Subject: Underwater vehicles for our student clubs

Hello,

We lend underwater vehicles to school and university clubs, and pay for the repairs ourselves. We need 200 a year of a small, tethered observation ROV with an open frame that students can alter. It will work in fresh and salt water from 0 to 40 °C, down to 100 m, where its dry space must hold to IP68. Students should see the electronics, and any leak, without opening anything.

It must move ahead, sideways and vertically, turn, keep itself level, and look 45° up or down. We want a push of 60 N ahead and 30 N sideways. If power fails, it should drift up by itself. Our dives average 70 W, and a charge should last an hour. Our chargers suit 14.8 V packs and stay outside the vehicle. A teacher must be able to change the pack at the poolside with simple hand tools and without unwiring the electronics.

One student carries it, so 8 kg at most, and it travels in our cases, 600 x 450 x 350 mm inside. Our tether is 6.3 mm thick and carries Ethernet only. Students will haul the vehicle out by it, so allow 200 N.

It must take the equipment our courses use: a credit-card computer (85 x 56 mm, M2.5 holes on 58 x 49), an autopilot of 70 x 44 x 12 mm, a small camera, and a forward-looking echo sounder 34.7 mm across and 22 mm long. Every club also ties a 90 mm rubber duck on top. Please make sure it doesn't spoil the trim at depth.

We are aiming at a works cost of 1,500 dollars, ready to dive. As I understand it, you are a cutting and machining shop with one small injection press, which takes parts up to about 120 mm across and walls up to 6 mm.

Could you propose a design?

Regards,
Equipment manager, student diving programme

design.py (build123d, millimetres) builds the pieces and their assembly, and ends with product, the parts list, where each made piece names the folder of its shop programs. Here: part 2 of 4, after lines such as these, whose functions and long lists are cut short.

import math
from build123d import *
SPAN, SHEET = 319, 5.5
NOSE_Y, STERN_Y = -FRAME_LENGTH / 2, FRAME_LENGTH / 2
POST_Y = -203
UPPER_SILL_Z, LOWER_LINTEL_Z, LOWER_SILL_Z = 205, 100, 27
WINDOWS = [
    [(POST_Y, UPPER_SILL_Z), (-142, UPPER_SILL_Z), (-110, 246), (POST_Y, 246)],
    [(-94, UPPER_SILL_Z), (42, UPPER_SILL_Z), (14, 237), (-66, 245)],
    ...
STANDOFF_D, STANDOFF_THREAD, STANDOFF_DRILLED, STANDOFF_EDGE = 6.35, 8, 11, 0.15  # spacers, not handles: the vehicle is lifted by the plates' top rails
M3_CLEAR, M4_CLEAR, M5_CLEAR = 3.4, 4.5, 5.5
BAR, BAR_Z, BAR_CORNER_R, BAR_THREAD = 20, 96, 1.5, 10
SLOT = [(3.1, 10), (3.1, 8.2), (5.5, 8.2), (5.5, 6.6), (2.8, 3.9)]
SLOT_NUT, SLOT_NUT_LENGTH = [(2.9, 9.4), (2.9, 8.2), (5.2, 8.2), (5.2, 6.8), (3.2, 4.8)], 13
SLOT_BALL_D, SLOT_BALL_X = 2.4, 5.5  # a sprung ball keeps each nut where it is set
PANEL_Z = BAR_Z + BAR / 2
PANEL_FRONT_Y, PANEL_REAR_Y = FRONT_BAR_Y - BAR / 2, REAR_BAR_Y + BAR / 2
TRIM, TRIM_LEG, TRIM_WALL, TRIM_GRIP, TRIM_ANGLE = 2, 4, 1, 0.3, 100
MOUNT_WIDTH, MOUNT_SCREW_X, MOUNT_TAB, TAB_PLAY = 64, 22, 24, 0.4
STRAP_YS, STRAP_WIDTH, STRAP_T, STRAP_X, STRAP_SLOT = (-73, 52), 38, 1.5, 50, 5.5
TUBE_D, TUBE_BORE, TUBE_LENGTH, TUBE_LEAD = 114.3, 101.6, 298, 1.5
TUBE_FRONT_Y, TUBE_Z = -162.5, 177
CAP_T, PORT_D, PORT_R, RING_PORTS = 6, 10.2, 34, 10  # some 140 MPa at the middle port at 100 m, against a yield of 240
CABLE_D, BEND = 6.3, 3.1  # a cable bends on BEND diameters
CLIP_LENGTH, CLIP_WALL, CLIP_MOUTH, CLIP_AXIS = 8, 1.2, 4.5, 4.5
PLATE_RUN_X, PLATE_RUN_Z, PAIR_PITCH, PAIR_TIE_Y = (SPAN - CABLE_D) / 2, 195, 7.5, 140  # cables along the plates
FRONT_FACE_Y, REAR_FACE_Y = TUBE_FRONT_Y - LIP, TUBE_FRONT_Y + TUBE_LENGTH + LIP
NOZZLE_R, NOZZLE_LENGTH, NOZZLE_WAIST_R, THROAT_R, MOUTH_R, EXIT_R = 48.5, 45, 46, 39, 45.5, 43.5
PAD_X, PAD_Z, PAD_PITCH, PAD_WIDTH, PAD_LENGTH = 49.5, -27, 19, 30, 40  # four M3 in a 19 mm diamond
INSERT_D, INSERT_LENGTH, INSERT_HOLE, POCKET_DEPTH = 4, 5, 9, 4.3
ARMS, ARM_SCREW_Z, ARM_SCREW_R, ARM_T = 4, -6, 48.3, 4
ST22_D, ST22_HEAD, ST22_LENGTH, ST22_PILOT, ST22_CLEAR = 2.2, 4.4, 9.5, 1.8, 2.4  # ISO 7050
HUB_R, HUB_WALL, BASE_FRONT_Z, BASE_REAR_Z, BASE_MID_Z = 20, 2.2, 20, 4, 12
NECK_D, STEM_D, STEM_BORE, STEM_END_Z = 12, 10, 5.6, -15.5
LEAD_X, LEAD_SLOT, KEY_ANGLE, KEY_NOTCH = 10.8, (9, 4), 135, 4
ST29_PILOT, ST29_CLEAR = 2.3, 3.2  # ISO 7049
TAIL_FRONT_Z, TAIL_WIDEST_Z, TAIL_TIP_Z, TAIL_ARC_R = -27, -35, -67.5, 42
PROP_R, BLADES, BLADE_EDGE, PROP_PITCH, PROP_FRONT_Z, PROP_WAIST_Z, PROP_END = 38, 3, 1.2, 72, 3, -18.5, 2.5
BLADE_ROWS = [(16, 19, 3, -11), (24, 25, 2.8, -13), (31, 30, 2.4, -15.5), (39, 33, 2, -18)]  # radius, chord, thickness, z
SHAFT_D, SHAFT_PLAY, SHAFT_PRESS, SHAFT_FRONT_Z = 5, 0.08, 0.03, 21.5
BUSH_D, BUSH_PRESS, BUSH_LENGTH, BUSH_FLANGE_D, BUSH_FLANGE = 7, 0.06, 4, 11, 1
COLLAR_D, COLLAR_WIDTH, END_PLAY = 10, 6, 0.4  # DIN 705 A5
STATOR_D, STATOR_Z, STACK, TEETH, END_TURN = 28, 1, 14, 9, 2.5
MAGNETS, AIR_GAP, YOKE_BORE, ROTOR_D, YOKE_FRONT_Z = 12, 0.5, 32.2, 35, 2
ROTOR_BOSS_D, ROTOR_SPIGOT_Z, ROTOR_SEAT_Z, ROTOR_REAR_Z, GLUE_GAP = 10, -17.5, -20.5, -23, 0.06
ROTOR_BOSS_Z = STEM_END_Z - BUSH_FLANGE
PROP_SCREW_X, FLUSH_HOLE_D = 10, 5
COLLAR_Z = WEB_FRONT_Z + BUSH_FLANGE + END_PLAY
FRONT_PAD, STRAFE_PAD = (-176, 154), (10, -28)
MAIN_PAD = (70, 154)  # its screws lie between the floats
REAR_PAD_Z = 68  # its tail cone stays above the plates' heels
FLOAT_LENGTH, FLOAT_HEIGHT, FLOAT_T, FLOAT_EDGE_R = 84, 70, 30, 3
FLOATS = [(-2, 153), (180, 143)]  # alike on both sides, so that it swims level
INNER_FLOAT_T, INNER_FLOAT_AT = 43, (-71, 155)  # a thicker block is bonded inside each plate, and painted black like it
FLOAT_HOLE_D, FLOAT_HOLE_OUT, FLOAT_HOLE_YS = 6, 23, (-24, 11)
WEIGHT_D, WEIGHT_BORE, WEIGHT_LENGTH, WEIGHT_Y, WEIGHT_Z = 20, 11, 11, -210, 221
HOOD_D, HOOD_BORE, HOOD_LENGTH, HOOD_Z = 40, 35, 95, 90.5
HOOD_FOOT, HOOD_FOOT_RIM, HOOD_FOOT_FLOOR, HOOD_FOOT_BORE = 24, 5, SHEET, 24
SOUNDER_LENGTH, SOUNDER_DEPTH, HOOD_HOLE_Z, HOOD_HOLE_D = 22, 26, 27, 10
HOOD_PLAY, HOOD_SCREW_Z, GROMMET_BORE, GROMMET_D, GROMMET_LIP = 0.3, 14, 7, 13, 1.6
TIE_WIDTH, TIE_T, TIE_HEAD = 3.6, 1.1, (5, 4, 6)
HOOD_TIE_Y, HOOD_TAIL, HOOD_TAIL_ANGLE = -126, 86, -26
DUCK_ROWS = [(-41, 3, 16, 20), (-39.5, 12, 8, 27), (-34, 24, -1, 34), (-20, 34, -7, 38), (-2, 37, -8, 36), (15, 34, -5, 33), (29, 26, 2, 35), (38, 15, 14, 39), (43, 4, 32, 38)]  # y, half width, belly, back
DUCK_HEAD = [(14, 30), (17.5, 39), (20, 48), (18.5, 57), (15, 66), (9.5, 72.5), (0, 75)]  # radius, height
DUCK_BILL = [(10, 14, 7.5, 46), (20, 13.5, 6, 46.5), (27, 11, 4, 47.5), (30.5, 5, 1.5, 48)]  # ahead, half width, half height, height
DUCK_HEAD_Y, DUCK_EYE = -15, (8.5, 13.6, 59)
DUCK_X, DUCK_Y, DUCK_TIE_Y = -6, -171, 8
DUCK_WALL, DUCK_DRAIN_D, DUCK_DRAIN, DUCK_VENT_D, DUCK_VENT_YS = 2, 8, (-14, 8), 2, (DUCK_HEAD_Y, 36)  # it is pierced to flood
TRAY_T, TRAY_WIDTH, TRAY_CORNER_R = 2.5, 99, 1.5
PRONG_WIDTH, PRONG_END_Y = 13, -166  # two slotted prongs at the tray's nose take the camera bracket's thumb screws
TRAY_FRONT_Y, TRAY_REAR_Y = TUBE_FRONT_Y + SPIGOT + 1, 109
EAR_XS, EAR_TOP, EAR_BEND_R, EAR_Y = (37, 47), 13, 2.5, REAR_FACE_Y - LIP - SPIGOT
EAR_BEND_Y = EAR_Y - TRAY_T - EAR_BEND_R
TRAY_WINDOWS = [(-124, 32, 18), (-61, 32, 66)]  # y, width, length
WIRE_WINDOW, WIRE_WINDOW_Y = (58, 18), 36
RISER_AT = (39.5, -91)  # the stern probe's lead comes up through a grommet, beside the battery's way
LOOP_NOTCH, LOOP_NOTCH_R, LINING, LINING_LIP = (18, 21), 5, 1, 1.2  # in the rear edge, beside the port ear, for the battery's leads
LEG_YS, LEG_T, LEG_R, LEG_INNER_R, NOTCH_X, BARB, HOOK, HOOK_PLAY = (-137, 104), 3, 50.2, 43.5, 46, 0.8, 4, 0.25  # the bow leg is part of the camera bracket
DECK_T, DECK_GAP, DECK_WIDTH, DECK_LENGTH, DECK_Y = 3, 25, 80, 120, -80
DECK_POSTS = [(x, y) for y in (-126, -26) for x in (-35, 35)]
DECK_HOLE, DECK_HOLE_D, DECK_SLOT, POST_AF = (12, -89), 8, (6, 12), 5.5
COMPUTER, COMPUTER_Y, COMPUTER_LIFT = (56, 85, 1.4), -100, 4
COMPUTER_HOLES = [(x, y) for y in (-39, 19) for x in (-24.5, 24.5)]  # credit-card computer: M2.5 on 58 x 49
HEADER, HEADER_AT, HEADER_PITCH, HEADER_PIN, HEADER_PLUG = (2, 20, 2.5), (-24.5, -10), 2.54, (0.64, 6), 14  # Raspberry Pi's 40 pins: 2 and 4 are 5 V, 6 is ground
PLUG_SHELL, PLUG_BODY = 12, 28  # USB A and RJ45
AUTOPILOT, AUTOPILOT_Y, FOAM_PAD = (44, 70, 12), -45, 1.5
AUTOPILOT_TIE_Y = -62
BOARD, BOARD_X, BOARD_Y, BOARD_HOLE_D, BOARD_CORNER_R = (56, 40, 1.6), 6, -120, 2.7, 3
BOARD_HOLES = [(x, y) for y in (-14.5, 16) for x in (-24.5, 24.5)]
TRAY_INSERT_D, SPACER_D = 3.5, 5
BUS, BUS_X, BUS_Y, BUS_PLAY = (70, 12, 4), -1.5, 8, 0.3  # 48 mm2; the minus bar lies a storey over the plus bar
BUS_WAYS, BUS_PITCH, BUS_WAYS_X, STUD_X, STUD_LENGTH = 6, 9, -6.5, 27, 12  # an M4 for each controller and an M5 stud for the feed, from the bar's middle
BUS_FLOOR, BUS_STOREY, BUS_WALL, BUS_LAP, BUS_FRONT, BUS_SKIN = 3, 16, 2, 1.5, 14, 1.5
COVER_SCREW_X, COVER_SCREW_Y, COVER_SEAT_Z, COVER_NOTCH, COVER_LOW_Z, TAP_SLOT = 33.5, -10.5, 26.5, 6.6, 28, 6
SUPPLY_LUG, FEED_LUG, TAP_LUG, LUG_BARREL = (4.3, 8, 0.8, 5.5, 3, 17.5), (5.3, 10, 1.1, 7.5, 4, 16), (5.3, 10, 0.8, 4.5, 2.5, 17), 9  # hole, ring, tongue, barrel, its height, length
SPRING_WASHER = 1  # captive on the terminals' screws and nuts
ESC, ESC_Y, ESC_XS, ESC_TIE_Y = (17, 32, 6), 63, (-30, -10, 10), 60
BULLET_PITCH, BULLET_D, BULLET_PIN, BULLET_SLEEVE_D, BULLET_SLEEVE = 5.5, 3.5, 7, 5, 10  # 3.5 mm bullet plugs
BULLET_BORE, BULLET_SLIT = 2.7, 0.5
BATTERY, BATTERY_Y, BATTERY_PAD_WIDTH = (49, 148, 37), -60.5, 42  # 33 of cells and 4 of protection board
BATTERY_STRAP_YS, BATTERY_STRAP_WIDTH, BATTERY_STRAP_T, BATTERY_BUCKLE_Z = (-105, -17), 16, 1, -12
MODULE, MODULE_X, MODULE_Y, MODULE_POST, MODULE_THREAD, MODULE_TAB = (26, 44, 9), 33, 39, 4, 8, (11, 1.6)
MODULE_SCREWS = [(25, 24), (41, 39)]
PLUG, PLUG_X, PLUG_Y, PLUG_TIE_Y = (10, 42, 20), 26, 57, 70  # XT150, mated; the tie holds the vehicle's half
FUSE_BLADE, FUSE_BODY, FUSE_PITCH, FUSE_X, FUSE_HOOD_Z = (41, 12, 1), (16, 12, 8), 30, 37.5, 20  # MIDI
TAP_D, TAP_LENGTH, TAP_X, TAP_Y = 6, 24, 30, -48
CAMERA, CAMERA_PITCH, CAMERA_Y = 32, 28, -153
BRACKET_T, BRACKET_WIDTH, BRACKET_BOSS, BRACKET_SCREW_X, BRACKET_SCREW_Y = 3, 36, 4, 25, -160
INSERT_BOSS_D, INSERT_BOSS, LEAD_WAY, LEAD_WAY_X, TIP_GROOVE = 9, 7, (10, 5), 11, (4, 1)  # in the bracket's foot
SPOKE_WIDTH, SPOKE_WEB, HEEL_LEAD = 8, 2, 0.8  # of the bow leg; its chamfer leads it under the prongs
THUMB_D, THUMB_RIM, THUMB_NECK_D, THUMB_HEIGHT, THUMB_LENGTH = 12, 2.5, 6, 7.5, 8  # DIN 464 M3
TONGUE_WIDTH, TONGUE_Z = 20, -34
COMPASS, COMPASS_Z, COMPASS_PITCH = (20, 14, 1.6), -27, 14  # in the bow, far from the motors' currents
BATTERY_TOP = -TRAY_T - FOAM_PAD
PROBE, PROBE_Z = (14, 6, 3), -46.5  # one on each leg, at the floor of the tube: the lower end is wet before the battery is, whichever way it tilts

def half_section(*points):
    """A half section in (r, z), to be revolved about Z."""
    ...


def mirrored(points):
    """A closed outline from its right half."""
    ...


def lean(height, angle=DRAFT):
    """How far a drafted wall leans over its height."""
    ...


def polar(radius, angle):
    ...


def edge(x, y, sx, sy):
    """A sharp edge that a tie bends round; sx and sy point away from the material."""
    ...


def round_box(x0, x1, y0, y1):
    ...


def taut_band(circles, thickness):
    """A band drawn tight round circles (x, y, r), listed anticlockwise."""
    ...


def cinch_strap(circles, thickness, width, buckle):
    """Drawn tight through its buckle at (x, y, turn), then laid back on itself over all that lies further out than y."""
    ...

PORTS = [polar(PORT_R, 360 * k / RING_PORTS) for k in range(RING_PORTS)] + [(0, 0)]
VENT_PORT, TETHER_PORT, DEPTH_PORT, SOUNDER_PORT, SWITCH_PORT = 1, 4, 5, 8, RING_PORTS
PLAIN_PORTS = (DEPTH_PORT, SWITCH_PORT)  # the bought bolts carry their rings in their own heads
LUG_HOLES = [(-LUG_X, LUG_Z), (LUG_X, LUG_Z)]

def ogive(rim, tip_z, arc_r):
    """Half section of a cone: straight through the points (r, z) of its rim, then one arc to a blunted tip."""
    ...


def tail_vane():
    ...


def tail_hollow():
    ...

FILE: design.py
def make_tail_cone():
    with BuildPart() as cone:
        revolve(ogive([(HUB_R - lean(8), TAIL_FRONT_Z), (HUB_R, TAIL_WIDEST_Z)], TAIL_TIP_Z, TAIL_ARC_R), Axis.Z)
        with PolarLocations(0, ARMS, 45):
            add(tail_vane())
        revolve(tail_hollow(), Axis.Z, mode=Mode.SUBTRACT)
    return cone.part


def blade_chord(radius, chord, hand):
    """From the middle of a blade's section to one of its edges, in (y, z)."""
    return Vector(polar(chord / 2, hand * math.degrees(math.atan(PROP_PITCH / (2 * math.pi * radius)))))


def propeller(hand):
    """Three blades of even pitch on a cup that slips over the rotor; hand 1 is right-handed."""
    rear, fit = ROTOR_REAR_Z - PROP_END, ROTOR_D / 2 + 0.1
    with BuildPart() as blade:
        for radius, chord, thickness, z in BLADE_ROWS:
            middle, half, land = Vector(0, z), blade_chord(radius, chord, hand), Vector(0, BLADE_EDGE / 2)
            belly = Vector(-half.Y, half.X) * (thickness / chord)
            with BuildSketch(Plane.YZ.offset(radius)):
                with BuildLine():
                    face = ThreePointArc(middle + half + land, middle + belly, middle - half + land)
                    back = ThreePointArc(middle - half - land, middle - belly, middle + half - land)
                    Line(face @ 1, back @ 0)
                    Line(back @ 1, face @ 0)
                make_face()
        loft()
        Cylinder(PROP_R, 2 * NOZZLE_LENGTH, rotation=(0, 0, 180), mode=Mode.INTERSECT)
    with BuildPart() as prop:
        waist = HUB_R - lean(PROP_FRONT_Z - PROP_WAIST_Z)
        revolve(half_section((0, rear), (waist - lean(PROP_WAIST_Z - rear, 1.2), rear), (waist, PROP_WAIST_Z), (HUB_R, PROP_FRONT_Z), (0, PROP_FRONT_Z)), Axis.Z)
        with PolarLocations(0, BLADES, 60):
            add(blade.part)
        revolve(half_section((0, ROTOR_REAR_Z), (fit, ROTOR_REAR_Z), (fit + lean(PROP_FRONT_Z - ROTOR_REAR_Z), PROP_FRONT_Z), (0, PROP_FRONT_Z)), Axis.Z, mode=Mode.SUBTRACT)
        with PolarLocations(PROP_SCREW_X, 2):
            Hole(M3_CLEAR / 2)
        with PolarLocations(PROP_SCREW_X, 2, 90):
            Hole(FLUSH_HOLE_D / 2)
    return prop.part


def make_propeller():
    return propeller(1)


def make_counter_propeller():
    return propeller(-1)


def make_rotor_base():
    spigot = (YOKE_BORE - GLUE_GAP) / 2
    with BuildPart() as disc:
        revolve(half_section(
            (SHAFT_D / 2, ROTOR_BOSS_Z), (ROTOR_BOSS_D / 2, ROTOR_BOSS_Z), (ROTOR_BOSS_D / 2, ROTOR_SPIGOT_Z), (spigot - 0.4, ROTOR_SPIGOT_Z), (spigot, ROTOR_SPIGOT_Z - 0.4),
            (spigot, ROTOR_SEAT_Z), (ROTOR_D / 2, ROTOR_SEAT_Z), (ROTOR_D / 2, ROTOR_REAR_Z + 0.4), (ROTOR_D / 2 - 0.4, ROTOR_REAR_Z),
            (SHAFT_D / 2 + 0.4, ROTOR_REAR_Z), (SHAFT_D / 2, ROTOR_REAR_Z + 0.4)), Axis.Z)
        with PolarLocations(PROP_SCREW_X, 2):
            Hole(1.5)
        with PolarLocations(PROP_SCREW_X, 2, 90):
            Hole(FLUSH_HOLE_D / 2)
    return disc.part


def make_shaft():
    """Ground where it runs, knurled where it is pressed into the rotor base."""
    running, seat, step = (SHAFT_D - SHAFT_PLAY) / 2, (SHAFT_D + SHAFT_PRESS) / 2, ROTOR_BOSS_Z - 0.3
    with BuildPart() as shaft:
        revolve(half_section((0, SHAFT_FRONT_Z), (running - 0.4, SHAFT_FRONT_Z), (running, SHAFT_FRONT_Z - 0.4), (running, step), (seat, step - 0.3), (seat, ROTOR_REAR_Z + 0.4), (seat - 0.4, ROTOR_REAR_Z), (0, ROTOR_REAR_Z)), Axis.Z)
    return shaft.part


def make_sleeve_bearing():
    r = (BUSH_D + BUSH_PRESS) / 2
    with BuildPart() as bush:
        revolve(half_section((SHAFT_D / 2, BUSH_FLANGE), (BUSH_FLANGE_D / 2, BUSH_FLANGE), (BUSH_FLANGE_D / 2, 0), (r, 0), (r, 0.3 - BUSH_LENGTH), (r - 0.3, -BUSH_LENGTH), (SHAFT_D / 2, -BUSH_LENGTH)), Axis.Z)
    return bush.part


def make_shaft_collar():
    with BuildPart() as collar:
        Cylinder(COLLAR_D / 2, COLLAR_WIDTH)
        Hole(SHAFT_D / 2)
        Cylinder(1.5, COLLAR_D, rotation=(0, 90, 0), align=(Align.CENTER, Align.CENTER, Align.MIN), mode=Mode.SUBTRACT)
    return collar.part


def make_stator():
    """Nine teeth with their coils, dipped in epoxy."""
    r = STATOR_D / 2
    with BuildPart() as stator:
        with BuildSketch(Plane.XY.offset(STATOR_Z)):
            Circle(r)
            Circle(r - 1.2, mode=Mode.SUBTRACT)
            with PolarLocations(r, TEETH, 180 / TEETH):
                Rectangle(4, 1.8, mode=Mode.SUBTRACT)
            with PolarLocations(r / 2, TEETH):
                Rectangle(r - 1, 2.6)
            Circle(STEM_D / 2 + 2)
            Circle(STEM_D / 2, mode=Mode.SUBTRACT)
        extrude(amount=-STACK)
        with BuildPart(mode=Mode.PRIVATE) as coil:
            for x, width in ((r - 6.8, 4.4), (r - 1.8, 7)):
                with BuildSketch(Plane.YZ.offset(x)):
                    with Locations((0, STATOR_Z - STACK / 2)):
                        RectangleRounded(width, STACK + 2 * END_TURN, 2)
            loft()
        with PolarLocations(0, TEETH):
            add(coil.part)
    return stator.part


def make_magnet_ring():
    with BuildPart() as ring:
        with BuildSketch(Plane.XY.offset(STATOR_Z)):
            Circle(YOKE_BORE / 2)
            Circle(STATOR_D / 2 + AIR_GAP, mode=Mode.SUBTRACT)
            with PolarLocations(YOKE_BORE / 2, MAGNETS, 180 / MAGNETS):
                Rectangle(6, 1.4, mode=Mode.SUBTRACT)
        extrude(amount=-STACK)
        revolve(half_section((YOKE_BORE / 2, YOKE_FRONT_Z), (ROTOR_D / 2, YOKE_FRONT_Z), (ROTOR_D / 2, ROTOR_SEAT_Z), (YOKE_BORE / 2, ROTOR_SEAT_Z)), Axis.Z)
    return ring.part


# ---------------------------------------------------------------- additions


def foam_block(thickness):
    """Lies with z = 0 on the plate; x runs lengthwise and y up."""
    with BuildPart() as block:
        with BuildSketch():
            RectangleRounded(FLOAT_LENGTH, FLOAT_HEIGHT, FLOAT_EDGE_R + 1)
        extrude(amount=thickness)
        fillet(block.edges().group_by(Axis.Z)[-1], FLOAT_EDGE_R)
    return block.part


def make_float():
    with BuildPart() as block:
        add(foam_block(FLOAT_T))
        with Locations(*[Pos(x, 0, FLOAT_HOLE_OUT) * Rot(90, 0, 0) for x in FLOAT_HOLE_YS]):
            Hole(FLOAT_HOLE_D / 2)
    return block.part


def make_inner_float():
    return foam_block(INNER_FLOAT_T)


def make_trim_weight():
    with BuildPart() as ring:
        Cylinder(WEIGHT_D / 2, WEIGHT_LENGTH)
        chamfer(ring.edges().filter_by(GeomType.CIRCLE), 1)
        Hole(WEIGHT_BORE / 2)
    return ring.part


HOOD_SCREW = Pos(0, -HOOD_D / 2, HOOD_SCREW_Z) * Rot(90, 0, 0)


def make_sounder_hood():
    with BuildPart() as hood:
        with BuildSketch():
            Circle(HOOD_D / 2)
            Circle(HOOD_BORE / 2, mode=Mode.SUBTRACT)
        extrude(amount=HOOD_LENGTH)
        with Locations(Pos(-HOOD_D / 2, 0, HOOD_HOLE_Z) * Rot(0, -90, 0)):
            Hole(HOOD_HOLE_D / 2, HOOD_D / 4)
        with Locations(HOOD_SCREW):
            Hole(ST29_CLEAR / 2, HOOD_D / 4)
    return hood.part


def make_hood_foot():
    """Its screw stands above its middle, so that the hood hangs under the tube's way."""
    spigot = (HOOD_BORE - HOOD_PLAY) / 2
    with BuildPart() as foot:
        revolve(half_section((0, 0), (HOOD_D / 2, 0), (HOOD_D / 2, HOOD_FOOT_RIM), (spigot, HOOD_FOOT_RIM), (spigot, HOOD_FOOT - 1), (spigot - 1, HOOD_FOOT), (0, HOOD_FOOT)), Axis.Z)
        with Locations((0, 0, HOOD_FOOT)):
            Hole(HOOD_FOOT_BORE / 2, HOOD_FOOT - HOOD_FOOT_FLOOR)
        with Locations((0, BAR_Z - HOOD_Z)):
            Hole(M5_CLEAR / 2)
        with Locations(Pos(0, 0, HOOD_FOOT_RIM) * HOOD_SCREW):
            Hole(ST29_PILOT / 2, HOOD_D / 2)
    return foot.part


def make_grommet():
    """Its groove lies round z = 0."""
    groove = (HOOD_D - HOOD_BORE) / 4
    with BuildPart() as grommet:
        Cylinder(GROMMET_D / 2, 2 * (groove + GROMMET_LIP))
        fillet(grommet.edges().filter_by(GeomType.CIRCLE), 1)
        revolve(half_section((HOOD_HOLE_D / 2, -groove), (GROMMET_D, -groove), (GROMMET_D, groove), (HOOD_HOLE_D / 2, groove)), Axis.Z, mode=Mode.SUBTRACT)
        Hole(GROMMET_BORE / 2)
    return grommet.part


def make_echo_sounder():
    with BuildPart() as sounder:
        Cylinder((HOOD_BORE - HOOD_PLAY) / 2, SOUNDER_LENGTH, align=(Align.CENTER, Align.CENTER, Align.MAX))
        chamfer(sounder.edges().filter_by(GeomType.CIRCLE), 1)
        Hole(13, 0.5)
    return sounder.part


def duck_body(rows, wall=0):
    """Body and head; a wall gives the hollow inside them."""
    head = [(max(r - wall, 0), z - wall * (z > DUCK_EYE[2])) for r, z in DUCK_HEAD]
    neck_r, neck_z = head[0][0], head[0][1] - 8
    with BuildPart() as body:
        for y, half, belly, back in rows:
            with BuildSketch(Plane((0, y, (belly + back) / 2), x_dir=(1, 0, 0), z_dir=(0, 1, 0))):
                Ellipse(half - wall, (back - belly) / 2 - wall)
        loft()
        with Locations((0, 0, wall)):
            Box(100, 100, 20, align=(Align.CENTER, Align.CENTER, Align.MAX), mode=Mode.SUBTRACT)
        with BuildSketch(Plane((0, DUCK_HEAD_Y, 0), x_dir=(0, 1, 0), z_dir=(1, 0, 0))):
            with BuildLine():
                Spline(*head, tangents=((0.3, 1), (-1, 0)))
                Polyline(head[-1], (0, neck_z), (neck_r, neck_z), head[0])
            make_face()
        revolve(axis=Axis((0, DUCK_HEAD_Y, 0), (0, 0, 1)))
    return body.part


def make_duck():
    """A hollow toy. It floods through its belly and vents at crown and tail, so it gives no lift at any depth."""
    hollow = duck_body([(y + DUCK_WALL * (k == 0), *section) for k, (y, *section) in enumerate(DUCK_ROWS[1:-1])], DUCK_WALL)
    with BuildPart() as duck:
        add(duck_body(DUCK_ROWS))
        for ahead, half, thick, z in DUCK_BILL:
            with BuildSketch(Plane.XZ.offset(ahead - DUCK_HEAD_Y)):
                with Locations((0, z)):
                    Ellipse(half, thick)
        loft()
        with Locations(*[(side * DUCK_EYE[0], DUCK_HEAD_Y - DUCK_EYE[1], DUCK_EYE[2]) for side in (-1, 1)]):
            Sphere(2.8)
        add(hollow, mode=Mode.SUBTRACT)
        with Locations(DUCK_DRAIN):
            Cylinder(DUCK_DRAIN_D / 2, 4 * DUCK_WALL, mode=Mode.SUBTRACT)
        with Locations(*[(0, y, DUCK_HEAD[0][1]) for y in DUCK_VENT_YS]):
            Cylinder(DUCK_VENT_D / 2, DUCK_HEAD[-1][1], align=(Align.CENTER, Align.CENTER, Align.MIN), mode=Mode.SUBTRACT)
    return duck.part


def cable_tie(circles, head, turn=0):
    """A tie drawn tight round circles, its lock standing on the band at head and turned to face outward."""
    with BuildPart() as tie:
        extrude(taut_band(circles, TIE_T), TIE_WIDTH / 2, both=True)
        with Locations(Pos(*head) * Rot(0, 0, turn)):
            Box(*TIE_HEAD, align=(Align.CENTER, Align.MIN, Align.CENTER))
    return tie.part


def window_sill(y):
    """Height of the lower edge of the upper window over y."""
    (y0, z0), (y1, z1) = WINDOWS[2][1:3]
    return UPPER_SILL_Z if y < y0 else z0 + (z1 - z0) * (y - TIE_WIDTH / 2 - y0) / (y1 - y0)


def float_tie(middle, sill, *cables):
    """Through the float's hole and round the plate between two windows; x runs outward from the plate's outer face."""
    out, top, bottom = FLOAT_HOLE_OUT - 2.35, middle + FLOAT_HEIGHT / 2, middle - FLOAT_HEIGHT / 2
    corners = [edge(out, bottom, 1, -1), edge(out, top, 1, 1), edge(0, sill, 1, 1), edge(-SHEET, sill, -1, 1), *cables, edge(-SHEET, LOWER_LINTEL_Z, -1, -1), edge(0, LOWER_LINTEL_Z, 1, -1)]
    return cable_tie(corners, (-SHEET - 0.8, LOWER_LINTEL_Z + 8), 90)


def make_front_float_tie():
    """It also holds the front thruster's cable to the plate."""
    return float_tie(FLOATS[0][1], UPPER_SILL_Z, (-SHEET - CABLE_D / 2, PLATE_RUN_Z, CABLE_D / 2))


def make_middle_float_tie():
    return float_tie(FLOATS[1][1], window_sill(FLOATS[1][0] + FLOAT_HOLE_YS[0]))


def make_rear_float_tie():
    return float_tie(FLOATS[1][1], window_sill(FLOATS[1][0] + FLOAT_HOLE_YS[1]))


def make_belly_float_tie():
    """Through the float's hole and over the centre panel; its origin is amid the float's top face."""
    return cable_tie(round_box(-FLOAT_HEIGHT / 2, FLOAT_HEIGHT / 2, 2.35 - FLOAT_HOLE_OUT, STRAP_T + SHEET), (0, STRAP_T + SHEET + 0.5))


def make_pair_tie():
    """Round the cables of both port thrusters."""
    return cable_tie([(0, 0, CABLE_D / 2), (PAIR_PITCH, 0, CABLE_D / 2)], (PAIR_PITCH / 2, CABLE_D / 2 + 0.5))


def make_cable_clip():
    """Its foot jams in a bar's slot, which runs along x; z = 0 is the bar's face."""
    with BuildPart() as clip:
        with BuildSketch(Plane.YZ):
            Polygon(*mirrored([(y, z - BAR / 2) for y, z in SLOT_NUT[:0:-1]] + [(SLOT_NUT[0][0], 0), (6, 0), (6, CLIP_WALL)]), align=None)
        extrude(amount=CLIP_LENGTH / 2, both=True)
        with BuildSketch(Plane.XZ):
            with Locations((0, CLIP_AXIS)):
                Circle(CABLE_D / 2 + CLIP_WALL)
                Circle(CABLE_D / 2, mode=Mode.SUBTRACT)
                Rectangle(CLIP_MOUTH, CABLE_D, align=(Align.CENTER, Align.MIN), mode=Mode.SUBTRACT)
        extrude(amount=CLIP_LENGTH / 2, both=True)
    return clip.part


def make_weight_tie():
    """Through the weight and round the plate's front post; x runs outward from the plate's outer face."""
    wall = (WEIGHT_D - WEIGHT_BORE) / 2 + 0.25
    ends = WEIGHT_Y - WEIGHT_LENGTH / 2, WEIGHT_Y + WEIGHT_LENGTH / 2
    corners = [edge(wall, ends[0], 1, -1), edge(wall, ends[1], 1, 1), edge(0, POST_Y, 1, 1), edge(-SHEET, POST_Y, -1, 1), edge(-SHEET, NOSE_Y, -1, -1), edge(0, NOSE_Y, 1, -1)]
    return cable_tie(corners, (-SHEET / 2, NOSE_Y - 0.5), 180)


def make_ballast_tie():
    """Through a weight and round the standoff on which it lies."""
    end, rod = WEIGHT_LENGTH / 2, STANDOFF_D / 2
    low, high = rod + 1, rod + (WEIGHT_D - WEIGHT_BORE) / 2 + 0.25
    return cable_tie([(0, 0, rod), edge(end, low, 1, -1), edge(end, high, 1, 1), edge(-end, high, -1, 1), edge(-end, low, -1, -1)], (0, -rod - 0.5), 180)


def make_hood_tie():
    """Its tail is left uncut."""
    r = HOOD_D / 2
    with BuildPart() as tie:
        with BuildSketch():
            Circle(r + TIE_T)
            Circle(r, mode=Mode.SUBTRACT)
        extrude(amount=TIE_WIDTH / 2, both=True)
        with Locations((r + 0.5, 0)):
            Box(TIE_HEAD[1], TIE_HEAD[0], TIE_HEAD[2], align=(Align.MIN, Align.CENTER, Align.CENTER))
            Box(TIE_T, HOOD_TAIL, TIE_WIDTH, align=(Align.MIN, Align.MAX, Align.CENTER))
    return tie.part


def make_tether_tie():
    """Round two cables that touch, such as the legs of the tether's eye."""
    return cable_tie([(-CABLE_D / 2, 0, CABLE_D / 2), (CABLE_D / 2, 0, CABLE_D / 2)], (0, CABLE_D / 2 + 0.5))


def make_duck_tie():
    """Round the tube and over the duck's back; its origin is on the tube's axis."""
    deck = TUBE_D / 2
    return cable_tie([(0, 0, deck), (DUCK_X + 20, deck + 13.5, 16), (DUCK_X, deck - 15.6, 50), (DUCK_X - 20, deck + 13.5, 16)], (deck + 0.5, 0), -90)


# ---------------------------------------------------------------- inside the tube

ON_TOP = (Align.CENTER, Align.CENTER, Align.MIN)
UNDER = (Align.CENTER, Align.CENTER, Align.MAX)
COMPUTER_SCREWS = [(x, COMPUTER_Y + y) for x, y in COMPUTER_HOLES]
BOARD_SCREWS = [(BOARD_X + x, BOARD_Y + y) for x, y in BOARD_HOLES]
HEADER_PLUG_AT = (HEADER_AT[0] - HEADER_PITCH / 2, COMPUTER_Y + HEADER_AT[1] - (HEADER[1] - 3) / 2 * HEADER_PITCH)  # on pins 2, 4 and 6
BRACKET_SCREWS = [(x, BRACKET_SCREW_Y) for x in (-BRACKET_SCREW_X, BRACKET_SCREW_X)]
CAMERA_SCREWS = [(x, y) for y in (-CAMERA_PITCH / 2, CAMERA_PITCH / 2) for x in (-CAMERA_PITCH / 2, CAMERA_PITCH / 2)]
TERMINAL_XS = [BUS_WAYS_X + BUS_PITCH * (k - (BUS_WAYS - 1) / 2) for k in range(BUS_WAYS)]
LOOP_NOTCH_AT = (EAR_XS[0] - LOOP_NOTCH[0] / 2, TRAY_REAR_Y)
COVER_HOLES = [(x, COVER_SCREW_Y) for x in (-COVER_SCREW_X, COVER_SCREW_X)]
COVER_SCREWS = [(BUS_X + x, BUS_Y + y) for x, y in COVER_HOLES]
BUS_TOP, BUS_RIM = BUS_FLOOR + BUS[2], BUS_FLOOR + BUS[2] + BUS_PLAY
BUS_BACK, BUS_ROOM = BUS[1] / 2 + BUS_PLAY + BUS_WALL, BUS[0] / 2 - BUS_LAP
FUSE_POST_YS, FUSE_Z = (MODULE_Y - FUSE_PITCH / 2, MODULE_Y + FUSE_PITCH / 2), MODULE[2] + MODULE_POST
COMPASS_SCREWS = [(x, COMPASS_Z) for x in (-COMPASS_PITCH / 2, COMPASS_PITCH / 2)]
BRACKET_Y = CAMERA_Y + BRACKET_BOSS + BRACKET_T

def main_tray_blank(ears=0):
    """The flat sheet; ears is how far its two tabs run on from the start of their bend."""
    side = TRAY_WIDTH / 2
    with BuildPart() as blank:
        with BuildSketch() as flat:
            Polygon(*mirrored([(side, TRAY_FRONT_Y), (side, TRAY_REAR_Y)]), align=None)
            with Locations(*[(x, PRONG_END_Y) for x, _ in BRACKET_SCREWS]):
                Rectangle(PRONG_WIDTH, TRAY_FRONT_Y - PRONG_END_Y, align=(Align.CENTER, Align.MIN))
                SlotCenterToCenter(2 * (BRACKET_SCREW_Y - PRONG_END_Y), M3_CLEAR, rotation=90, mode=Mode.SUBTRACT)
            fillet([corner for corner in flat.vertices() if abs(corner.Y - BRACKET_SCREW_Y) > M3_CLEAR], TRAY_CORNER_R)
            with Locations(*[(hand * sum(EAR_XS) / 2, EAR_BEND_Y + ears) for hand in (-1, 1)]):
                Rectangle(EAR_XS[1] - EAR_XS[0], EAR_BEND_Y + ears - TRAY_REAR_Y + 1, align=(Align.CENTER, Align.MAX))
            with Locations(*[(hand * side, LEG_YS[1]) for hand in (-1, 1)]):
                Rectangle(TRAY_WIDTH - 2 * NOTCH_X, LEG_T + TAB_PLAY, mode=Mode.SUBTRACT)
            with Locations((ESC_XS[1], WIRE_WINDOW_Y)):
                RectangleRounded(*WIRE_WINDOW, 3, mode=Mode.SUBTRACT)
            with Locations(LOOP_NOTCH_AT):
                RectangleRounded(LOOP_NOTCH[0], 2 * LOOP_NOTCH[1], LOOP_NOTCH_R, mode=Mode.SUBTRACT)
            for y, width, length in TRAY_WINDOWS:
                with Locations((0, y)):
                    RectangleRounded(width, length, 5, mode=Mode.SUBTRACT)
            with Locations(*[(hand * (BATTERY[0] / 2 + 1.4), y) for y in BATTERY_STRAP_YS for hand in (-1, 1)]):
                RectangleRounded(3, BATTERY_STRAP_WIDTH + 2, 0.8, mode=Mode.SUBTRACT)
            pitch = ESC_XS[1] - ESC_XS[0]
            with Locations(*[(ESC_XS[0] + (k - 0.5) * pitch, ESC_TIE_Y) for k in range(4)], *[(PLUG_X + hand * (PLUG[0] / 2 + 1.5), PLUG_TIE_Y) for hand in (-1, 1)]):
                RectangleRounded(pitch - ESC[0] + 0.2, 6, 0.8, mode=Mode.SUBTRACT)
        extrude(amount=-TRAY_T)
        with Locations(*DECK_POSTS, *MODULE_SCREWS):
            Hole(M3_CLEAR / 2)
        with Locations(RISER_AT):
            Hole(HOOD_HOLE_D / 2)
    return blank.part


def make_main_tray():
    """Its top face lies on the tube's axis; two bent ears hold it to the stern flange and lead the controllers' heat there."""
    with BuildPart() as tray:
        add(main_tray_blank())
        with BuildSketch(*[Plane.YZ.offset(x) for x in (-EAR_XS[1], EAR_XS[0])]):
            with Locations((EAR_BEND_Y, EAR_BEND_R)):
                Circle(EAR_BEND_R + TRAY_T)
                Circle(EAR_BEND_R, mode=Mode.SUBTRACT)
                Rectangle(EAR_TOP, EAR_TOP, align=(Align.MIN, Align.MAX), mode=Mode.INTERSECT)
            with Locations((EAR_Y, EAR_TOP)):
                Rectangle(TRAY_T, EAR_TOP - EAR_BEND_R, align=(Align.MAX, Align.MAX))
        extrude(amount=EAR_XS[1] - EAR_XS[0])
        with Locations(*[Pos(x, EAR_Y, z) * Rot(90, 0, 0) for x, z in LUG_HOLES]):
            Hole(M3_CLEAR / 2, 2 * TRAY_T)
        with Locations(*COMPUTER_SCREWS):
            Hole(1.25)
        with Locations(*COVER_SCREWS):
            Hole(1.5)
    return tray.part


def make_notch_lining():
    """Rubber U trim, which keeps the battery's leads off the tray; its origin is amid the notch's mouth."""
    width, depth = LOOP_NOTCH
    with BuildPart() as lining:
        for grow, height, mode in ((LINING_LIP, TRAY_T + 2 * LINING_LIP, Mode.ADD), (-LINING, 4 * TRAY_T, Mode.SUBTRACT)):
            with BuildSketch():
                RectangleRounded(width + 2 * grow, 2 * (depth + grow), LOOP_NOTCH_R + grow)
            extrude(amount=height / 2, both=True, mode=mode)
        with BuildSketch():
            Rectangle(2 * width, 4 * depth)
            RectangleRounded(width, 2 * depth, LOOP_NOTCH_R, mode=Mode.SUBTRACT)
        extrude(amount=(TRAY_T - TRIM_GRIP) / 2, both=True, mode=Mode.SUBTRACT)
        split(bisect_by=Plane.XZ)
    return lining.part


def make_upper_tray():
    with BuildPart() as tray:
        with BuildSketch():
            with Locations((0, DECK_Y)):
                RectangleRounded(DECK_WIDTH, DECK_LENGTH, 6)
            with Locations(*[(x + side * (width / 2 + 1.4), y) for x, y, width in ((0, AUTOPILOT_TIE_Y, AUTOPILOT[0]), (TAP_X, TAP_Y, TAP_D)) for side in (-1, 1)]):
                RectangleRounded(3, 6, 0.8, mode=Mode.SUBTRACT)
            with Locations(HEADER_PLUG_AT):
                RectangleRounded(*DECK_SLOT, 1.5, mode=Mode.SUBTRACT)
        extrude(amount=DECK_T)
        with Locations(*DECK_POSTS):
            Hole(M3_CLEAR / 2)
        with Locations(DECK_HOLE):
            Hole(DECK_HOLE_D / 2)
        with Locations(*BOARD_SCREWS):
            Hole(TRAY_INSERT_D / 2)
    return tray.part


def make_tray_leg():
    """A half ring that springs open as its two hooks ride over the tray's notches; its origin is on the tube's axis."""
    neck, barb = NOTCH_X + 0.1, NOTCH_X - BARB
    with BuildPart() as leg:
        with BuildSketch():
            Circle(LEG_R)
            Circle(LEG_INNER_R, mode=Mode.SUBTRACT)
            Polygon(*mirrored([(neck, -TRAY_T), (neck, HOOK_PLAY), (barb, HOOK_PLAY), (barb, 1.2), (neck + 1, HOOK), (2 * LEG_R, HOOK), (2 * LEG_R, 2 * LEG_R)]), align=None, mode=Mode.SUBTRACT)
        extrude(amount=LEG_T / 2, both=True)
        with Locations((0, PROBE_Z)):
            Hole(BOARD_HOLE_D / 2)
    return leg.part


def make_camera_bracket():
    """An angle under the tray's nose, with a tongue for the compass and the tray's bow leg; it slides off forward to let the battery out.
    z points forward from the back of its upright, y up from the tube's axis."""
    heel, toe = BRACKET_Y - LEG_YS[0] - LEG_T / 2, BRACKET_Y - BRACKET_SCREW_Y
    under_tray, inserts = Plane.XZ.offset(TRAY_T), [(x, toe) for x, _ in BRACKET_SCREWS]
    with BuildPart() as bracket:
        with BuildSketch():
            RectangleRounded(BRACKET_WIDTH, BRACKET_WIDTH, 4)
            RectangleRounded(TONGUE_WIDTH, -TONGUE_Z, 4, align=(Align.CENTER, Align.MAX))
            with Locations((0, 10)):
                RectangleRounded(14, 9, 2, mode=Mode.SUBTRACT)
        extrude(amount=BRACKET_T)
        # the leg: a half ring, a bar across it on which the tray lies, and a spoke that a web ties to the tongue
        with BuildSketch(Plane.XY.offset(heel)):
            Circle(LEG_R)
            Circle(LEG_INNER_R, mode=Mode.SUBTRACT)
            with Locations((0, -TRAY_T)):
                Rectangle(LEG_R + LEG_INNER_R, BRACKET_T, align=(Align.CENTER, Align.MAX))
                Rectangle(SPOKE_WIDTH, LEG_INNER_R, align=(Align.CENTER, Align.MAX))
                Rectangle(2 * LEG_R, 2 * LEG_R, align=(Align.CENTER, Align.MIN), mode=Mode.SUBTRACT)
            with Locations((0, PROBE_Z)):
                Circle(BOARD_HOLE_D / 2, mode=Mode.SUBTRACT)
        extrude(amount=LEG_T)
        with Locations((0, TONGUE_Z)):
            Box(SPOKE_WEB, -TONGUE_Z - TRAY_T, -heel, align=(Align.CENTER, Align.MIN, Align.MAX))
        # the foot, with a toe under each prong and a way for the leads of compass and probe
        with BuildSketch(under_tray):
            with Locations((0, heel)):
                Rectangle(2 * BRACKET_SCREW_X + PRONG_WIDTH, BRACKET_T - heel, align=(Align.CENTER, Align.MIN))
            with Locations(*inserts):
                Rectangle(PRONG_WIDTH, toe, align=(Align.CENTER, Align.MAX))
                Circle(PRONG_WIDTH / 2)
            with Locations((LEAD_WAY_X, 0)):
                RectangleRounded(*LEAD_WAY, 1.5, align=(Align.CENTER, Align.MAX), mode=Mode.SUBTRACT)
        extrude(amount=BRACKET_T)
        with BuildSketch(under_tray):
            with Locations(*inserts):
                Circle(INSERT_BOSS_D / 2)
        extrude(amount=INSERT_BOSS)
        chamfer(bracket.edges().group_by(Axis.Z)[0].sort_by(Axis.Y)[-1], HEEL_LEAD)
        # two grooves pass the tips of the computer's front screws
        with Locations(*[(x, -TRAY_T, BRACKET_Y - y + TIP_GROOVE[0] / 2) for x, y in COMPUTER_SCREWS[:2]]):
            Box(*TIP_GROOVE, -heel, align=(Align.CENTER, Align.MAX, Align.MAX), mode=Mode.SUBTRACT)
        with BuildSketch(Plane.XY.offset(BRACKET_T)):
            with Locations(*CAMERA_SCREWS, *COMPASS_SCREWS):
                Circle(2.8)
        extrude(amount=BRACKET_BOSS)
        with Locations(*CAMERA_SCREWS, *COMPASS_SCREWS):
            Hole(ST22_PILOT / 2)
        with Locations(under_tray):
            with Locations(*inserts):
                Hole(INSERT_D / 2)
    return bracket.part


def make_compass():
    with BuildPart() as compass:
        Box(*COMPASS, align=ON_TOP)
        Box(4, 4, COMPASS[2] + 1, align=ON_TOP)
        with GridLocations(COMPASS_PITCH, 0, 2, 1):
            Hole(ST22_CLEAR / 2)
    return compass.part


def make_power_board():
    with BuildPart() as board:
        with BuildSketch():
            RectangleRounded(*BOARD[:2], BOARD_CORNER_R)
        extrude(amount=BOARD[2])
        with Locations(*BOARD_HOLES):
            Hole(BOARD_HOLE_D / 2)
    return board.part


def make_camera():
    with BuildPart() as camera:
        Box(CAMERA, CAMERA, 1.6, align=ON_TOP)
        with Locations(*CAMERA_SCREWS):
            Hole(ST22_CLEAR / 2)
        Box(17, 17, 7, align=ON_TOP)
        revolve(half_section((0, 7), (7, 7), (7, 13), (6, 13), (6, 17), (8, 18), (8, 23), (6, 23), (4, 24), (0, 24.5)), Axis.Z)
        with Locations((0, 10, 0)):
            Box(10, 4, 3.5, align=UNDER)
    return camera.part


COMPUTER_PORTS = {"Ethernet": (17.5, 16, 13.5), "inner USB": (-1, 14, 15.5), "outer USB": (-19, 14, 15.5)}  # x, width, height
PORT_Y, PLUG_GRIP = COMPUTER[1] / 2 + 2, 0.04


def make_computer():
    with BuildPart() as computer:
        with BuildSketch():
            RectangleRounded(*COMPUTER[:2], 3)
        extrude(amount=COMPUTER[2])
        with Locations(*COMPUTER_HOLES):
            Hole(BOARD_HOLE_D / 2)
        with Locations((0, 0, COMPUTER[2])):
            for x, width, height in COMPUTER_PORTS.values():
                with Locations((x, PORT_Y)):
                    Box(width, 19, height, align=(Align.CENTER, Align.MAX, Align.MIN))
                    with Locations((0, 0, 6)):
                        Box(12, 2 * PLUG_SHELL, 8 if width > 14 else 4.6, mode=Mode.SUBTRACT)
            with Locations(HEADER_AT):
                Box(HEADER[0] * HEADER_PITCH, HEADER[1] * HEADER_PITCH, HEADER[2], align=ON_TOP)
                with GridLocations(HEADER_PITCH, HEADER_PITCH, *HEADER[:2]):
                    Box(HEADER_PIN[0], HEADER_PIN[0], HEADER[2] + HEADER_PIN[1], align=ON_TOP)
            with Locations((-2, -14), (-2, 13)):
                Box(13, 13, 1.4, align=ON_TOP)
            with Locations((23, -10)):
                Box(11, 15, 6, align=ON_TOP)
    return computer.part


def make_ethernet_plug():
    with BuildPart() as plug:
        Box(12 + PLUG_GRIP, PLUG_SHELL, 8, align=(Align.CENTER, Align.MAX, Align.CENTER))
        Box(13, PLUG_BODY, 9, align=(Align.CENTER, Align.MIN, Align.CENTER))
    return plug.part


def make_usb_plug():
    with BuildPart() as plug:
        Box(12 + PLUG_GRIP, PLUG_SHELL, 4.6, align=(Align.CENTER, Align.MAX, Align.CENTER))
        Box(15, PLUG_BODY, 7.5, align=(Align.CENTER, Align.MIN, Align.CENTER))
    return plug.part


def make_header_plug():
    with BuildPart() as plug:
        Box(HEADER_PITCH, 3 * HEADER_PITCH, HEADER_PLUG, align=ON_TOP)
        with GridLocations(0, HEADER_PITCH, 1, 3):
            Box(HEADER_PIN[0] - PLUG_GRIP, HEADER_PIN[0], HEADER_PIN[1] + 1, align=ON_TOP, mode=Mode.SUBTRACT)
    return plug.part


def make_autopilot():
    with BuildPart() as pilot:
        with BuildSketch():
            RectangleRounded(*AUTOPILOT[:2], 3)
        extrude(amount=AUTOPILOT[2])
        chamfer(pilot.edges().group_by(Axis.Z)[-1], 2)
        # servo header at the rear, sensor sockets in front
        with Locations((0, AUTOPILOT[1] / 2, AUTOPILOT[2] / 2)):
            Box(26, 4, 8)
        with Locations((-10, -AUTOPILOT[1] / 2, 5), (10, -AUTOPILOT[1] / 2, 5)):
            Box(10, 2, 4)
    return pilot.part


def make_foam_pad():
    with BuildPart() as pad:
        Box(AUTOPILOT[0] - 8, AUTOPILOT[1] - 16, FOAM_PAD, align=ON_TOP)
    return pad.part


def make_battery_pad():
    with BuildPart() as pad:
        Box(BATTERY_PAD_WIDTH, BATTERY[1], FOAM_PAD, align=ON_TOP)
    return pad.part


def make_bus_bar():
    """Every lug lies on the copper itself, so neither screw nor stud carries current, and no plastic is clamped."""
    with BuildPart() as bar:
        Box(*BUS, align=ON_TOP)
        with Locations(*[(x, 0) for x in TERMINAL_XS]):
            Hole(2)
        with Locations((STUD_X, 0)):
            Hole(2.5)
    return bar.part


def bus_block(bottom, top):
    """The outline that base, shelf and cover share, about the middle of the bars."""
    with BuildPart() as block:
        with BuildSketch(Plane.XY.offset(bottom)):
            with Locations((0, BUS_BACK)):
                RectangleRounded(BUS[0] + 2 * (BUS_PLAY + BUS_WALL), BUS_BACK + BUS_FRONT, 1, align=(Align.CENTER, Align.MAX))
        extrude(amount=top - bottom)
        with Locations(*COVER_HOLES):
            Hole(M3_CLEAR / 2)
    return block.part


def bus_room(top):
    """The room over a bar, which is open astern for the lugs, and ahead for the tap's lug; the bar's ends lie under its walls."""
    with BuildPart() as room:
        with BuildSketch(Plane.XY.offset(BUS_TOP - 1)):
            with Locations((0, -BUS[1] / 2)):
                Rectangle(2 * BUS_ROOM, BUS[1] / 2 + BUS_BACK, align=(Align.CENTER, Align.MIN))
        extrude(amount=top - BUS_TOP + 1)
        with Locations((STUD_X, 0, BUS_RIM)):
            Box(TAP_SLOT, 2 * BUS_FRONT, TAP_SLOT, align=ON_TOP)
    return room.part


def make_bus_base():
    """Holds the plus bar off the tray; a groove takes the screws' tips."""
    with BuildPart() as base:
        add(bus_block(0, BUS_RIM))
        with Locations((0, 0, BUS_FLOOR)):
            Box(BUS[0] + 2 * BUS_PLAY, BUS[1] + 2 * BUS_PLAY, BUS_STOREY, align=ON_TOP, mode=Mode.SUBTRACT)
        with Locations((BUS_WAYS_X, 0, BUS_FLOOR)):
            Box(BUS_WAYS * BUS_PITCH, BUS[1] / 2, 2, mode=Mode.SUBTRACT)
        add(bus_room(BUS_STOREY), mode=Mode.SUBTRACT)
    return base.part


def make_bus_shelf():
    """Covers the plus bar and holds the minus bar."""
    with BuildPart() as shelf:
        add(bus_block(BUS_RIM, BUS_STOREY))
        add(bus_room(BUS_STOREY), mode=Mode.SUBTRACT)
        with Locations((0, 0, BUS_STOREY)):
            add(make_bus_base())
    return shelf.part


def make_bus_cover():
    """Covers the minus bar, higher over its stud, and reaches astern over the main fuse."""
    low, high, fuse_x, stud_room = COVER_LOW_Z, 2 * BUS_STOREY, FUSE_X - BUS_X, 2 * (BUS_ROOM - STUD_X)
    width, start, length, foot = FUSE_BLADE[1] + 1, BUS_BACK + BUS_PLAY, MODULE[1], MODULE[2] + 0.5
    with BuildPart() as cover:
        add(bus_block(BUS_STOREY + BUS_RIM, low + BUS_SKIN))
        with Locations((STUD_X, BUS_BACK, low)):
            Box(stud_room + 2 * BUS_SKIN, BUS_BACK + BUS_FRONT, high + BUS_SKIN - low, align=(Align.CENTER, Align.MAX, Align.MIN))
            Box(stud_room, BUS_BACK + BUS[1] / 2, high - low, align=(Align.CENTER, Align.MAX, Align.MIN), mode=Mode.SUBTRACT)
        with Locations((0, 0, BUS_STOREY)):
            add(bus_room(low - BUS_STOREY), mode=Mode.SUBTRACT)
        with Locations(*[(x, y, COVER_SEAT_Z) for x, y in COVER_HOLES]):
            with Locations((0, -1)):
                Box(COVER_NOTCH + 2, COVER_NOTCH + 2, BUS_STOREY, align=ON_TOP, mode=Mode.SUBTRACT)
        for skin, mode in ((BUS_SKIN, Mode.ADD), (0, Mode.SUBTRACT)):
            with BuildSketch(Plane.XZ.offset(-start - length)) as hood:
                with Locations((fuse_x, foot)):
                    Rectangle(width + 2 * skin, FUSE_HOOD_Z + skin - foot, align=(Align.CENTER, Align.MIN))
                chamfer(hood.vertices().group_by(Axis.Y)[-1].sort_by(Axis.X)[-1], 2 + 0.6 * skin)
            extrude(amount=length - BUS_SKIN + skin, mode=mode)
        with BuildSketch(Plane.YZ.offset(BUS_ROOM)):
            roof, rim = FUSE_HOOD_Z + BUS_SKIN, BUS_STOREY + BUS_RIM
            Polygon((BUS_BACK - 1, rim), (start, rim), (start, roof), (start + length / 2, roof), (BUS_BACK - 1, low + BUS_SKIN), align=None)
        extrude(amount=BUS_LAP + BUS_PLAY + BUS_WALL)
    return cover.part


def make_ring_lug(hole, ring, tongue, barrel, height, length):
    """DIN 46237, crimped; its insulated barrel points along +y."""
    with BuildPart() as lug:
        Cylinder(ring / 2, tongue, align=ON_TOP)
        Box(0.8 * barrel, length - LUG_BARREL + 1, tongue, align=(Align.CENTER, Align.MIN, Align.MIN))
        with BuildSketch(Plane.XZ.offset(-length)):
            with Locations((0, height)):
                Circle(barrel / 2)
        extrude(amount=LUG_BARREL)
        Hole(hole / 2)
    return lug.part


def make_speed_controller():
    """A sleeved board with three bullet sockets for the motor at its rear."""
    with BuildPart() as esc:
        Box(*ESC)
        fillet(esc.edges().filter_by(Axis.Y), 2)
        with Locations(*[Pos(x, ESC[1] / 2 + BULLET_SLEEVE, 0) * Rot(-90, 0, 0) for x in (-BULLET_PITCH, 0, BULLET_PITCH)]):
            Cylinder(BULLET_SLEEVE_D / 2, BULLET_SLEEVE + 2, align=UNDER)
            Hole((BULLET_D - PLUG_GRIP) / 2, BULLET_PIN + 1)
    return esc.part


def make_bullet_plug():
    """Its hollow pin is slit into four springs."""
    with BuildPart() as plug:
        revolve(half_section((0, -BULLET_PIN), (BULLET_D / 2 - 0.2, -BULLET_PIN), (BULLET_D / 2, 0.5 - BULLET_PIN), (BULLET_D / 2, 0), (BULLET_SLEEVE_D / 2, 0), (BULLET_SLEEVE_D / 2, BULLET_SLEEVE), (0, BULLET_SLEEVE)), Axis.Z)
        with BuildSketch():
            Circle(BULLET_BORE / 2)
            Rectangle(2 * BULLET_D, BULLET_SLIT)
            Rectangle(BULLET_SLIT, 2 * BULLET_D)
        extrude(amount=-BULLET_PIN, mode=Mode.SUBTRACT)
    return plug.part


def make_battery():
    with BuildPart() as pack:
        Box(*BATTERY, align=UNDER)
        fillet(pack.edges().filter_by(Axis.Y), 3)
    return pack.part


def make_battery_plug():
    with BuildPart() as plug:
        Box(*PLUG, align=UNDER)
        chamfer(plug.edges().filter_by(Axis.Y).group_by(Axis.Z)[0], 1)
    return plug.part


def make_power_module():
    """The main fuse bridges its two posts, of which the rear one only bears the battery's lug; its output tab lies on the plus bar."""
    stud = (BUS_X + STUD_X - MODULE_X, BUS_Y - MODULE_Y)
    with BuildPart() as module:
        Box(*MODULE, align=ON_TOP)
        with BuildSketch(Plane.XY.offset(BUS_TOP)):
            with Locations(stud):
                Circle(MODULE_TAB[0] / 2)
                Rectangle(MODULE_TAB[0], MODULE_Y - BUS_Y, align=(Align.CENTER, Align.MIN))
                SlotCenterToCenter(1, M5_CLEAR + 0.5, rotation=90, mode=Mode.SUBTRACT)
        extrude(amount=MODULE_TAB[1])
        with Locations(*[(FUSE_X - MODULE_X, y - MODULE_Y, FUSE_Z) for y in FUSE_POST_YS]):
            Cylinder(5, MODULE_POST, align=UNDER)
            Hole(2.5, MODULE_THREAD + 1.5)
        with Locations(*[(x - MODULE_X, y - MODULE_Y) for x, y in MODULE_SCREWS]):
            Hole(1.5, MODULE_THREAD - 1)
    return module.part


def make_main_fuse():
    with BuildPart() as fuse:
        with BuildSketch():
            RectangleRounded(*FUSE_BLADE[:2], 2)
        extrude(amount=FUSE_BLADE[2])
        with Locations((0, 0, FUSE_BLADE[2] / 2)):
            Box(*FUSE_BODY)
        with GridLocations(FUSE_PITCH, 0, 2, 1):
            Hole(M5_CLEAR / 2)
    return fuse.part


def make_tap_fuse():
    with BuildPart() as fuse:
        Cylinder(TAP_D / 2, TAP_LENGTH)
        chamfer(fuse.edges().filter_by(GeomType.CIRCLE), 1)
    return fuse.part


def make_leak_probe():
    with BuildPart() as probe:
        Box(*PROBE, align=ON_TOP)
        Hole(BOARD_HOLE_D / 2)
    return probe.part


def make_battery_strap():
    """A loop of 181 and a lap of 109, which lies under the pack."""
    x, low = BATTERY[0] / 2, BATTERY_TOP - BATTERY[2] + 3
    return cinch_strap([(x - 3, low, 3), edge(x, 0, 1, 1), edge(-x, 0, -1, 1), (3 - x, low, 3)], BATTERY_STRAP_T, BATTERY_STRAP_WIDTH, (x, BATTERY_BUCKLE_Z, 0))


def make_controller_tie():
    """Round one controller above the tray and one below it."""
    x, top, bottom = ESC[0] / 2 - 2, ESC[2] - 2, 2 - TRAY_T - ESC[2]
    return cable_tie([(x, bottom, 2), (x, top, 2), (-x, top, 2), (-x, bottom, 2)], (0, ESC[2] + 0.5))


def make_autopilot_tie():
    x, top = AUTOPILOT[0] / 2, DECK_T + FOAM_PAD + AUTOPILOT[2]
    return cable_tie([edge(x, 0, 1, -1), (x - 3.4, top - 3.4, 3.4), (3.4 - x, top - 3.4, 3.4), edge(-x, 0, -1, -1)], (0, -0.5), 180)


def make_fuse_tie():
    """Round the tap's fuse and through the upper tray."""
    r = TAP_D / 2
    return cable_tie([edge(r, 0, 1, -1), (0, DECK_T + r, r), edge(-r, 0, -1, -1)], (0, -0.5), 180)


def make_plug_tie():
    """Round the battery's plug and through the tray."""
    x, bottom = PLUG[0] / 2, 1.7 - TRAY_T - PLUG[2]
    return cable_tie([(x - 1.7, bottom, 1.7), edge(x, 0, 1, 1), edge(-x, 0, -1, 1), (1.7 - x, bottom, 1.7)], (0, -TRAY_T - PLUG[2] - 0.5), 180)


# ---------------------------------------------------------------- standard parts


def make_button_screw(d, length, flanged=False):
    """ISO 7380, or ISO 7380-2 with a flange."""
    head, height, key = {2.5: (4.7, 1.4, 1.5), 3: (5.7, 1.65, 2), 4: (7.6, 2.2, 2.5), 5: (9.5, 2.75, 3)}[d]
    with BuildPart() as screw:
        with BuildSketch(Plane.XZ):
            with BuildLine():
                rim, top = (head / 2, 0.15 * height), (0.65 * key, height)
                Polyline(top, (0, height), (0, -length), (0.38 * d, -length), (d / 2, 0.12 * d - length), (d / 2, 0), (head / 2, 0), rim)
                RadiusArc(rim, top, -0.6 * head)
            make_face()
        revolve(axis=Axis.Z)
        if flanged:
            Cylinder({3: 6.9, 4: 9.4, 5: 11.8}[d] / 2, 0.2 * d, align=ON_TOP)
        with BuildSketch(Plane.XY.offset(height)):
            RegularPolygon(key / 2, 6, major_radius=False)
        extrude(amount=-0.6 * height, mode=Mode.SUBTRACT)
    return screw.part


def make_terminal_screw(d, length):
    """A button screw with a captive spring washer, whose underside is z = 0."""
    with BuildPart() as screw:
        with Locations((0, 0, SPRING_WASHER)):
            add(make_button_screw(d, length))
        Cylinder(0.95 * d, SPRING_WASHER, align=ON_TOP)
    return screw.part


def make_stud():
    """Self-clinching M5; its head lies flush."""
    with BuildPart() as stud:
        Cylinder(2.5, STUD_LENGTH, align=ON_TOP)
        chamfer(stud.edges().sort_by(Axis.Z)[-1], 0.6)
    return stud.part


def make_stud_nut():
    """M5, with a captive conical washer."""
    with BuildPart() as nut:
        add(make_sleeve(10, SPRING_WASHER, 5))
        with Locations((0, 0, SPRING_WASHER)):
            add(make_hexagon(8, 4, 5))
    return nut.part


def make_cap_screw(length):
    """ISO 4762 M3."""
    with BuildPart() as screw:
        revolve(half_section((0, 3), (2.5, 3), (2.75, 2.7), (2.75, 0), (1.5, 0), (1.5, 0.4 - length), (1.15, -length), (0, -length)), Axis.Z)
        with BuildSketch(Plane.XY.offset(3)):
            RegularPolygon(1.25, 6, major_radius=False)
        extrude(amount=-1.6, mode=Mode.SUBTRACT)
    return screw.part


def make_thumb_screw():
    """DIN 464 M3; its rim is knurled"""
    rim, neck, under = THUMB_D / 2, THUMB_NECK_D / 2, THUMB_HEIGHT - THUMB_RIM
    with BuildPart() as screw:
        revolve(half_section((0, THUMB_HEIGHT), (rim, THUMB_HEIGHT), (rim, under), (neck, under), (neck, 0), (1.5, 0), (1.5, 0.4 - THUMB_LENGTH), (1.15, -THUMB_LENGTH), (0, -THUMB_LENGTH)), Axis.Z)
        chamfer(screw.edges().filter_by(GeomType.CIRCLE).group_by(SortBy.RADIUS)[-1], 0.3)
    return screw.part


def make_tapping_screw(d, length, countersunk=False):
    """ISO 7049 with a pan head, or ISO 7050 countersunk."""
    r = d / 2
    head = [(r, -r), (d, 0), (0, 0)] if countersunk else [(r, 0), (0.95 * d, 0), (0.95 * d, 0.48 * d), (0.62 * d, 0.83 * d), (0, 0.83 * d)]
    with BuildPart() as screw:
        revolve(half_section((0, -length), (0.1 * d, -length), (r, 0.8 * d - length), *head), Axis.Z)
        with Locations((0, 0, head[-1][1])):
            Box(d, 0.22 * d, 0.6 * d, mode=Mode.SUBTRACT)
            Box(0.22 * d, d, 0.6 * d, mode=Mode.SUBTRACT)
    return screw.part


def make_set_screw():
    """ISO 4026 M3 x 3."""
    with BuildPart() as screw:
        revolve(half_section((0, 0), (1.5, 0), (1.5, -2.64), (1.15, -3), (0, -3)), Axis.Z)
        with BuildSketch():
            RegularPolygon(0.75, 6, major_radius=False)
        extrude(amount=-1.2, mode=Mode.SUBTRACT)
    return screw.part


def make_hexagon(across, height, bore):
    """A nut or a hexagon standoff."""
    with BuildPart() as nut:
        with BuildSketch():
            RegularPolygon(across / 2, 6, major_radius=False)
            Circle(bore / 2, mode=Mode.SUBTRACT)
        extrude(amount=height)
    return nut.part


def make_sleeve(outside, height, bore):
    """A spacer, a round standoff or, with a negative height, a threaded insert."""
    with BuildPart() as sleeve:
        with BuildSketch():
            Circle(outside / 2)
            Circle(bore / 2, mode=Mode.SUBTRACT)
        extrude(amount=height)
    return sleeve.part


def make_slot_nut():
    """z = 0 is the bar's face, and x runs along the slot."""
    with BuildPart() as nut:
        with BuildSketch(Plane.YZ.offset(-5)):
            Polygon(*mirrored([(y, z - BAR / 2) for y, z in SLOT_NUT[::-1]]), align=None)
        extrude(amount=SLOT_NUT_LENGTH)
        with Locations((SLOT_BALL_X, 0, SLOT[-1][1] + (SLOT_BALL_D - BAR) / 2)):
            Sphere(SLOT_BALL_D / 2)
        Hole(2.5)
    return nut.part


def make_o_ring(bore, cord):
    with BuildPart() as ring:
        Torus((bore + cord) / 2, cord / 2)
    return ring.part


# ---------------------------------------------------------------- places

X, Y, Z = Vector(1, 0, 0), Vector(0, 1, 0), Vector(0, 0, 1)
FLIP = Rot(180, 0, 0)
SIDES = (1, -1)  # port, starboard


def facing(origin, z_dir, x_dir=X):
    return Location(Plane(origin, x_dir=x_dir, z_dir=z_dir))


def on_pad(pad, toward_pad, nose):
    """A thruster whose pad has its middle at that point."""
    return facing(Vector(pad) - toward_pad * PAD_X - nose * PAD_Z, nose, toward_pad)


THRUSTERS = {
    "front port": on_pad((SPAN / 2, *FRONT_PAD), X, Z),
    "main port": on_pad((SPAN / 2, *MAIN_PAD), X, -Y),
    "rear": on_pad((0, PANEL_REAR_Y + SHEET, REAR_PAD_Z), -Y, Z),
    "strafing": on_pad((*STRAFE_PAD, PANEL_Z), Z, X),
    "front starboard": on_pad((-SPAN / 2, *FRONT_PAD), -X, Z),
    "main starboard": on_pad((-SPAN / 2, *MAIN_PAD), -X, -Y),
}
UNITS = list(THRUSTERS.values())
# the rear motor stands a quarter turn round in its nozzle, so that its cable leaves to port
MOTORS = [unit * Rot(0, 0, 360 / ARMS if name == "rear" else 0) for name, unit in THRUSTERS.items()]
PAD = facing((PAD_X, 0, 0), X, Y)
COLLAR = Pos(0, 0, COLLAR_Z + COLLAR_WIDTH / 2) * Rot(0, 0, KEY_ANGLE)
BOW_FACE, STERN_FACE = facing((0, FRONT_FACE_Y, TUBE_Z), -Y), facing((0, REAR_FACE_Y, TUBE_Z), Y, -X)
FLANGES = [BOW_FACE, STERN_FACE]
BULKHEAD = [STERN_FACE * Pos(x, y, CAP_T) for x, y in PORTS]
VENT, SWITCH = BULKHEAD[VENT_PORT], BULKHEAD[SWITCH_PORT]
PENETRATORS = [place for k, place in enumerate(BULKHEAD) if k not in (VENT_PORT, *PLAIN_PORTS)]
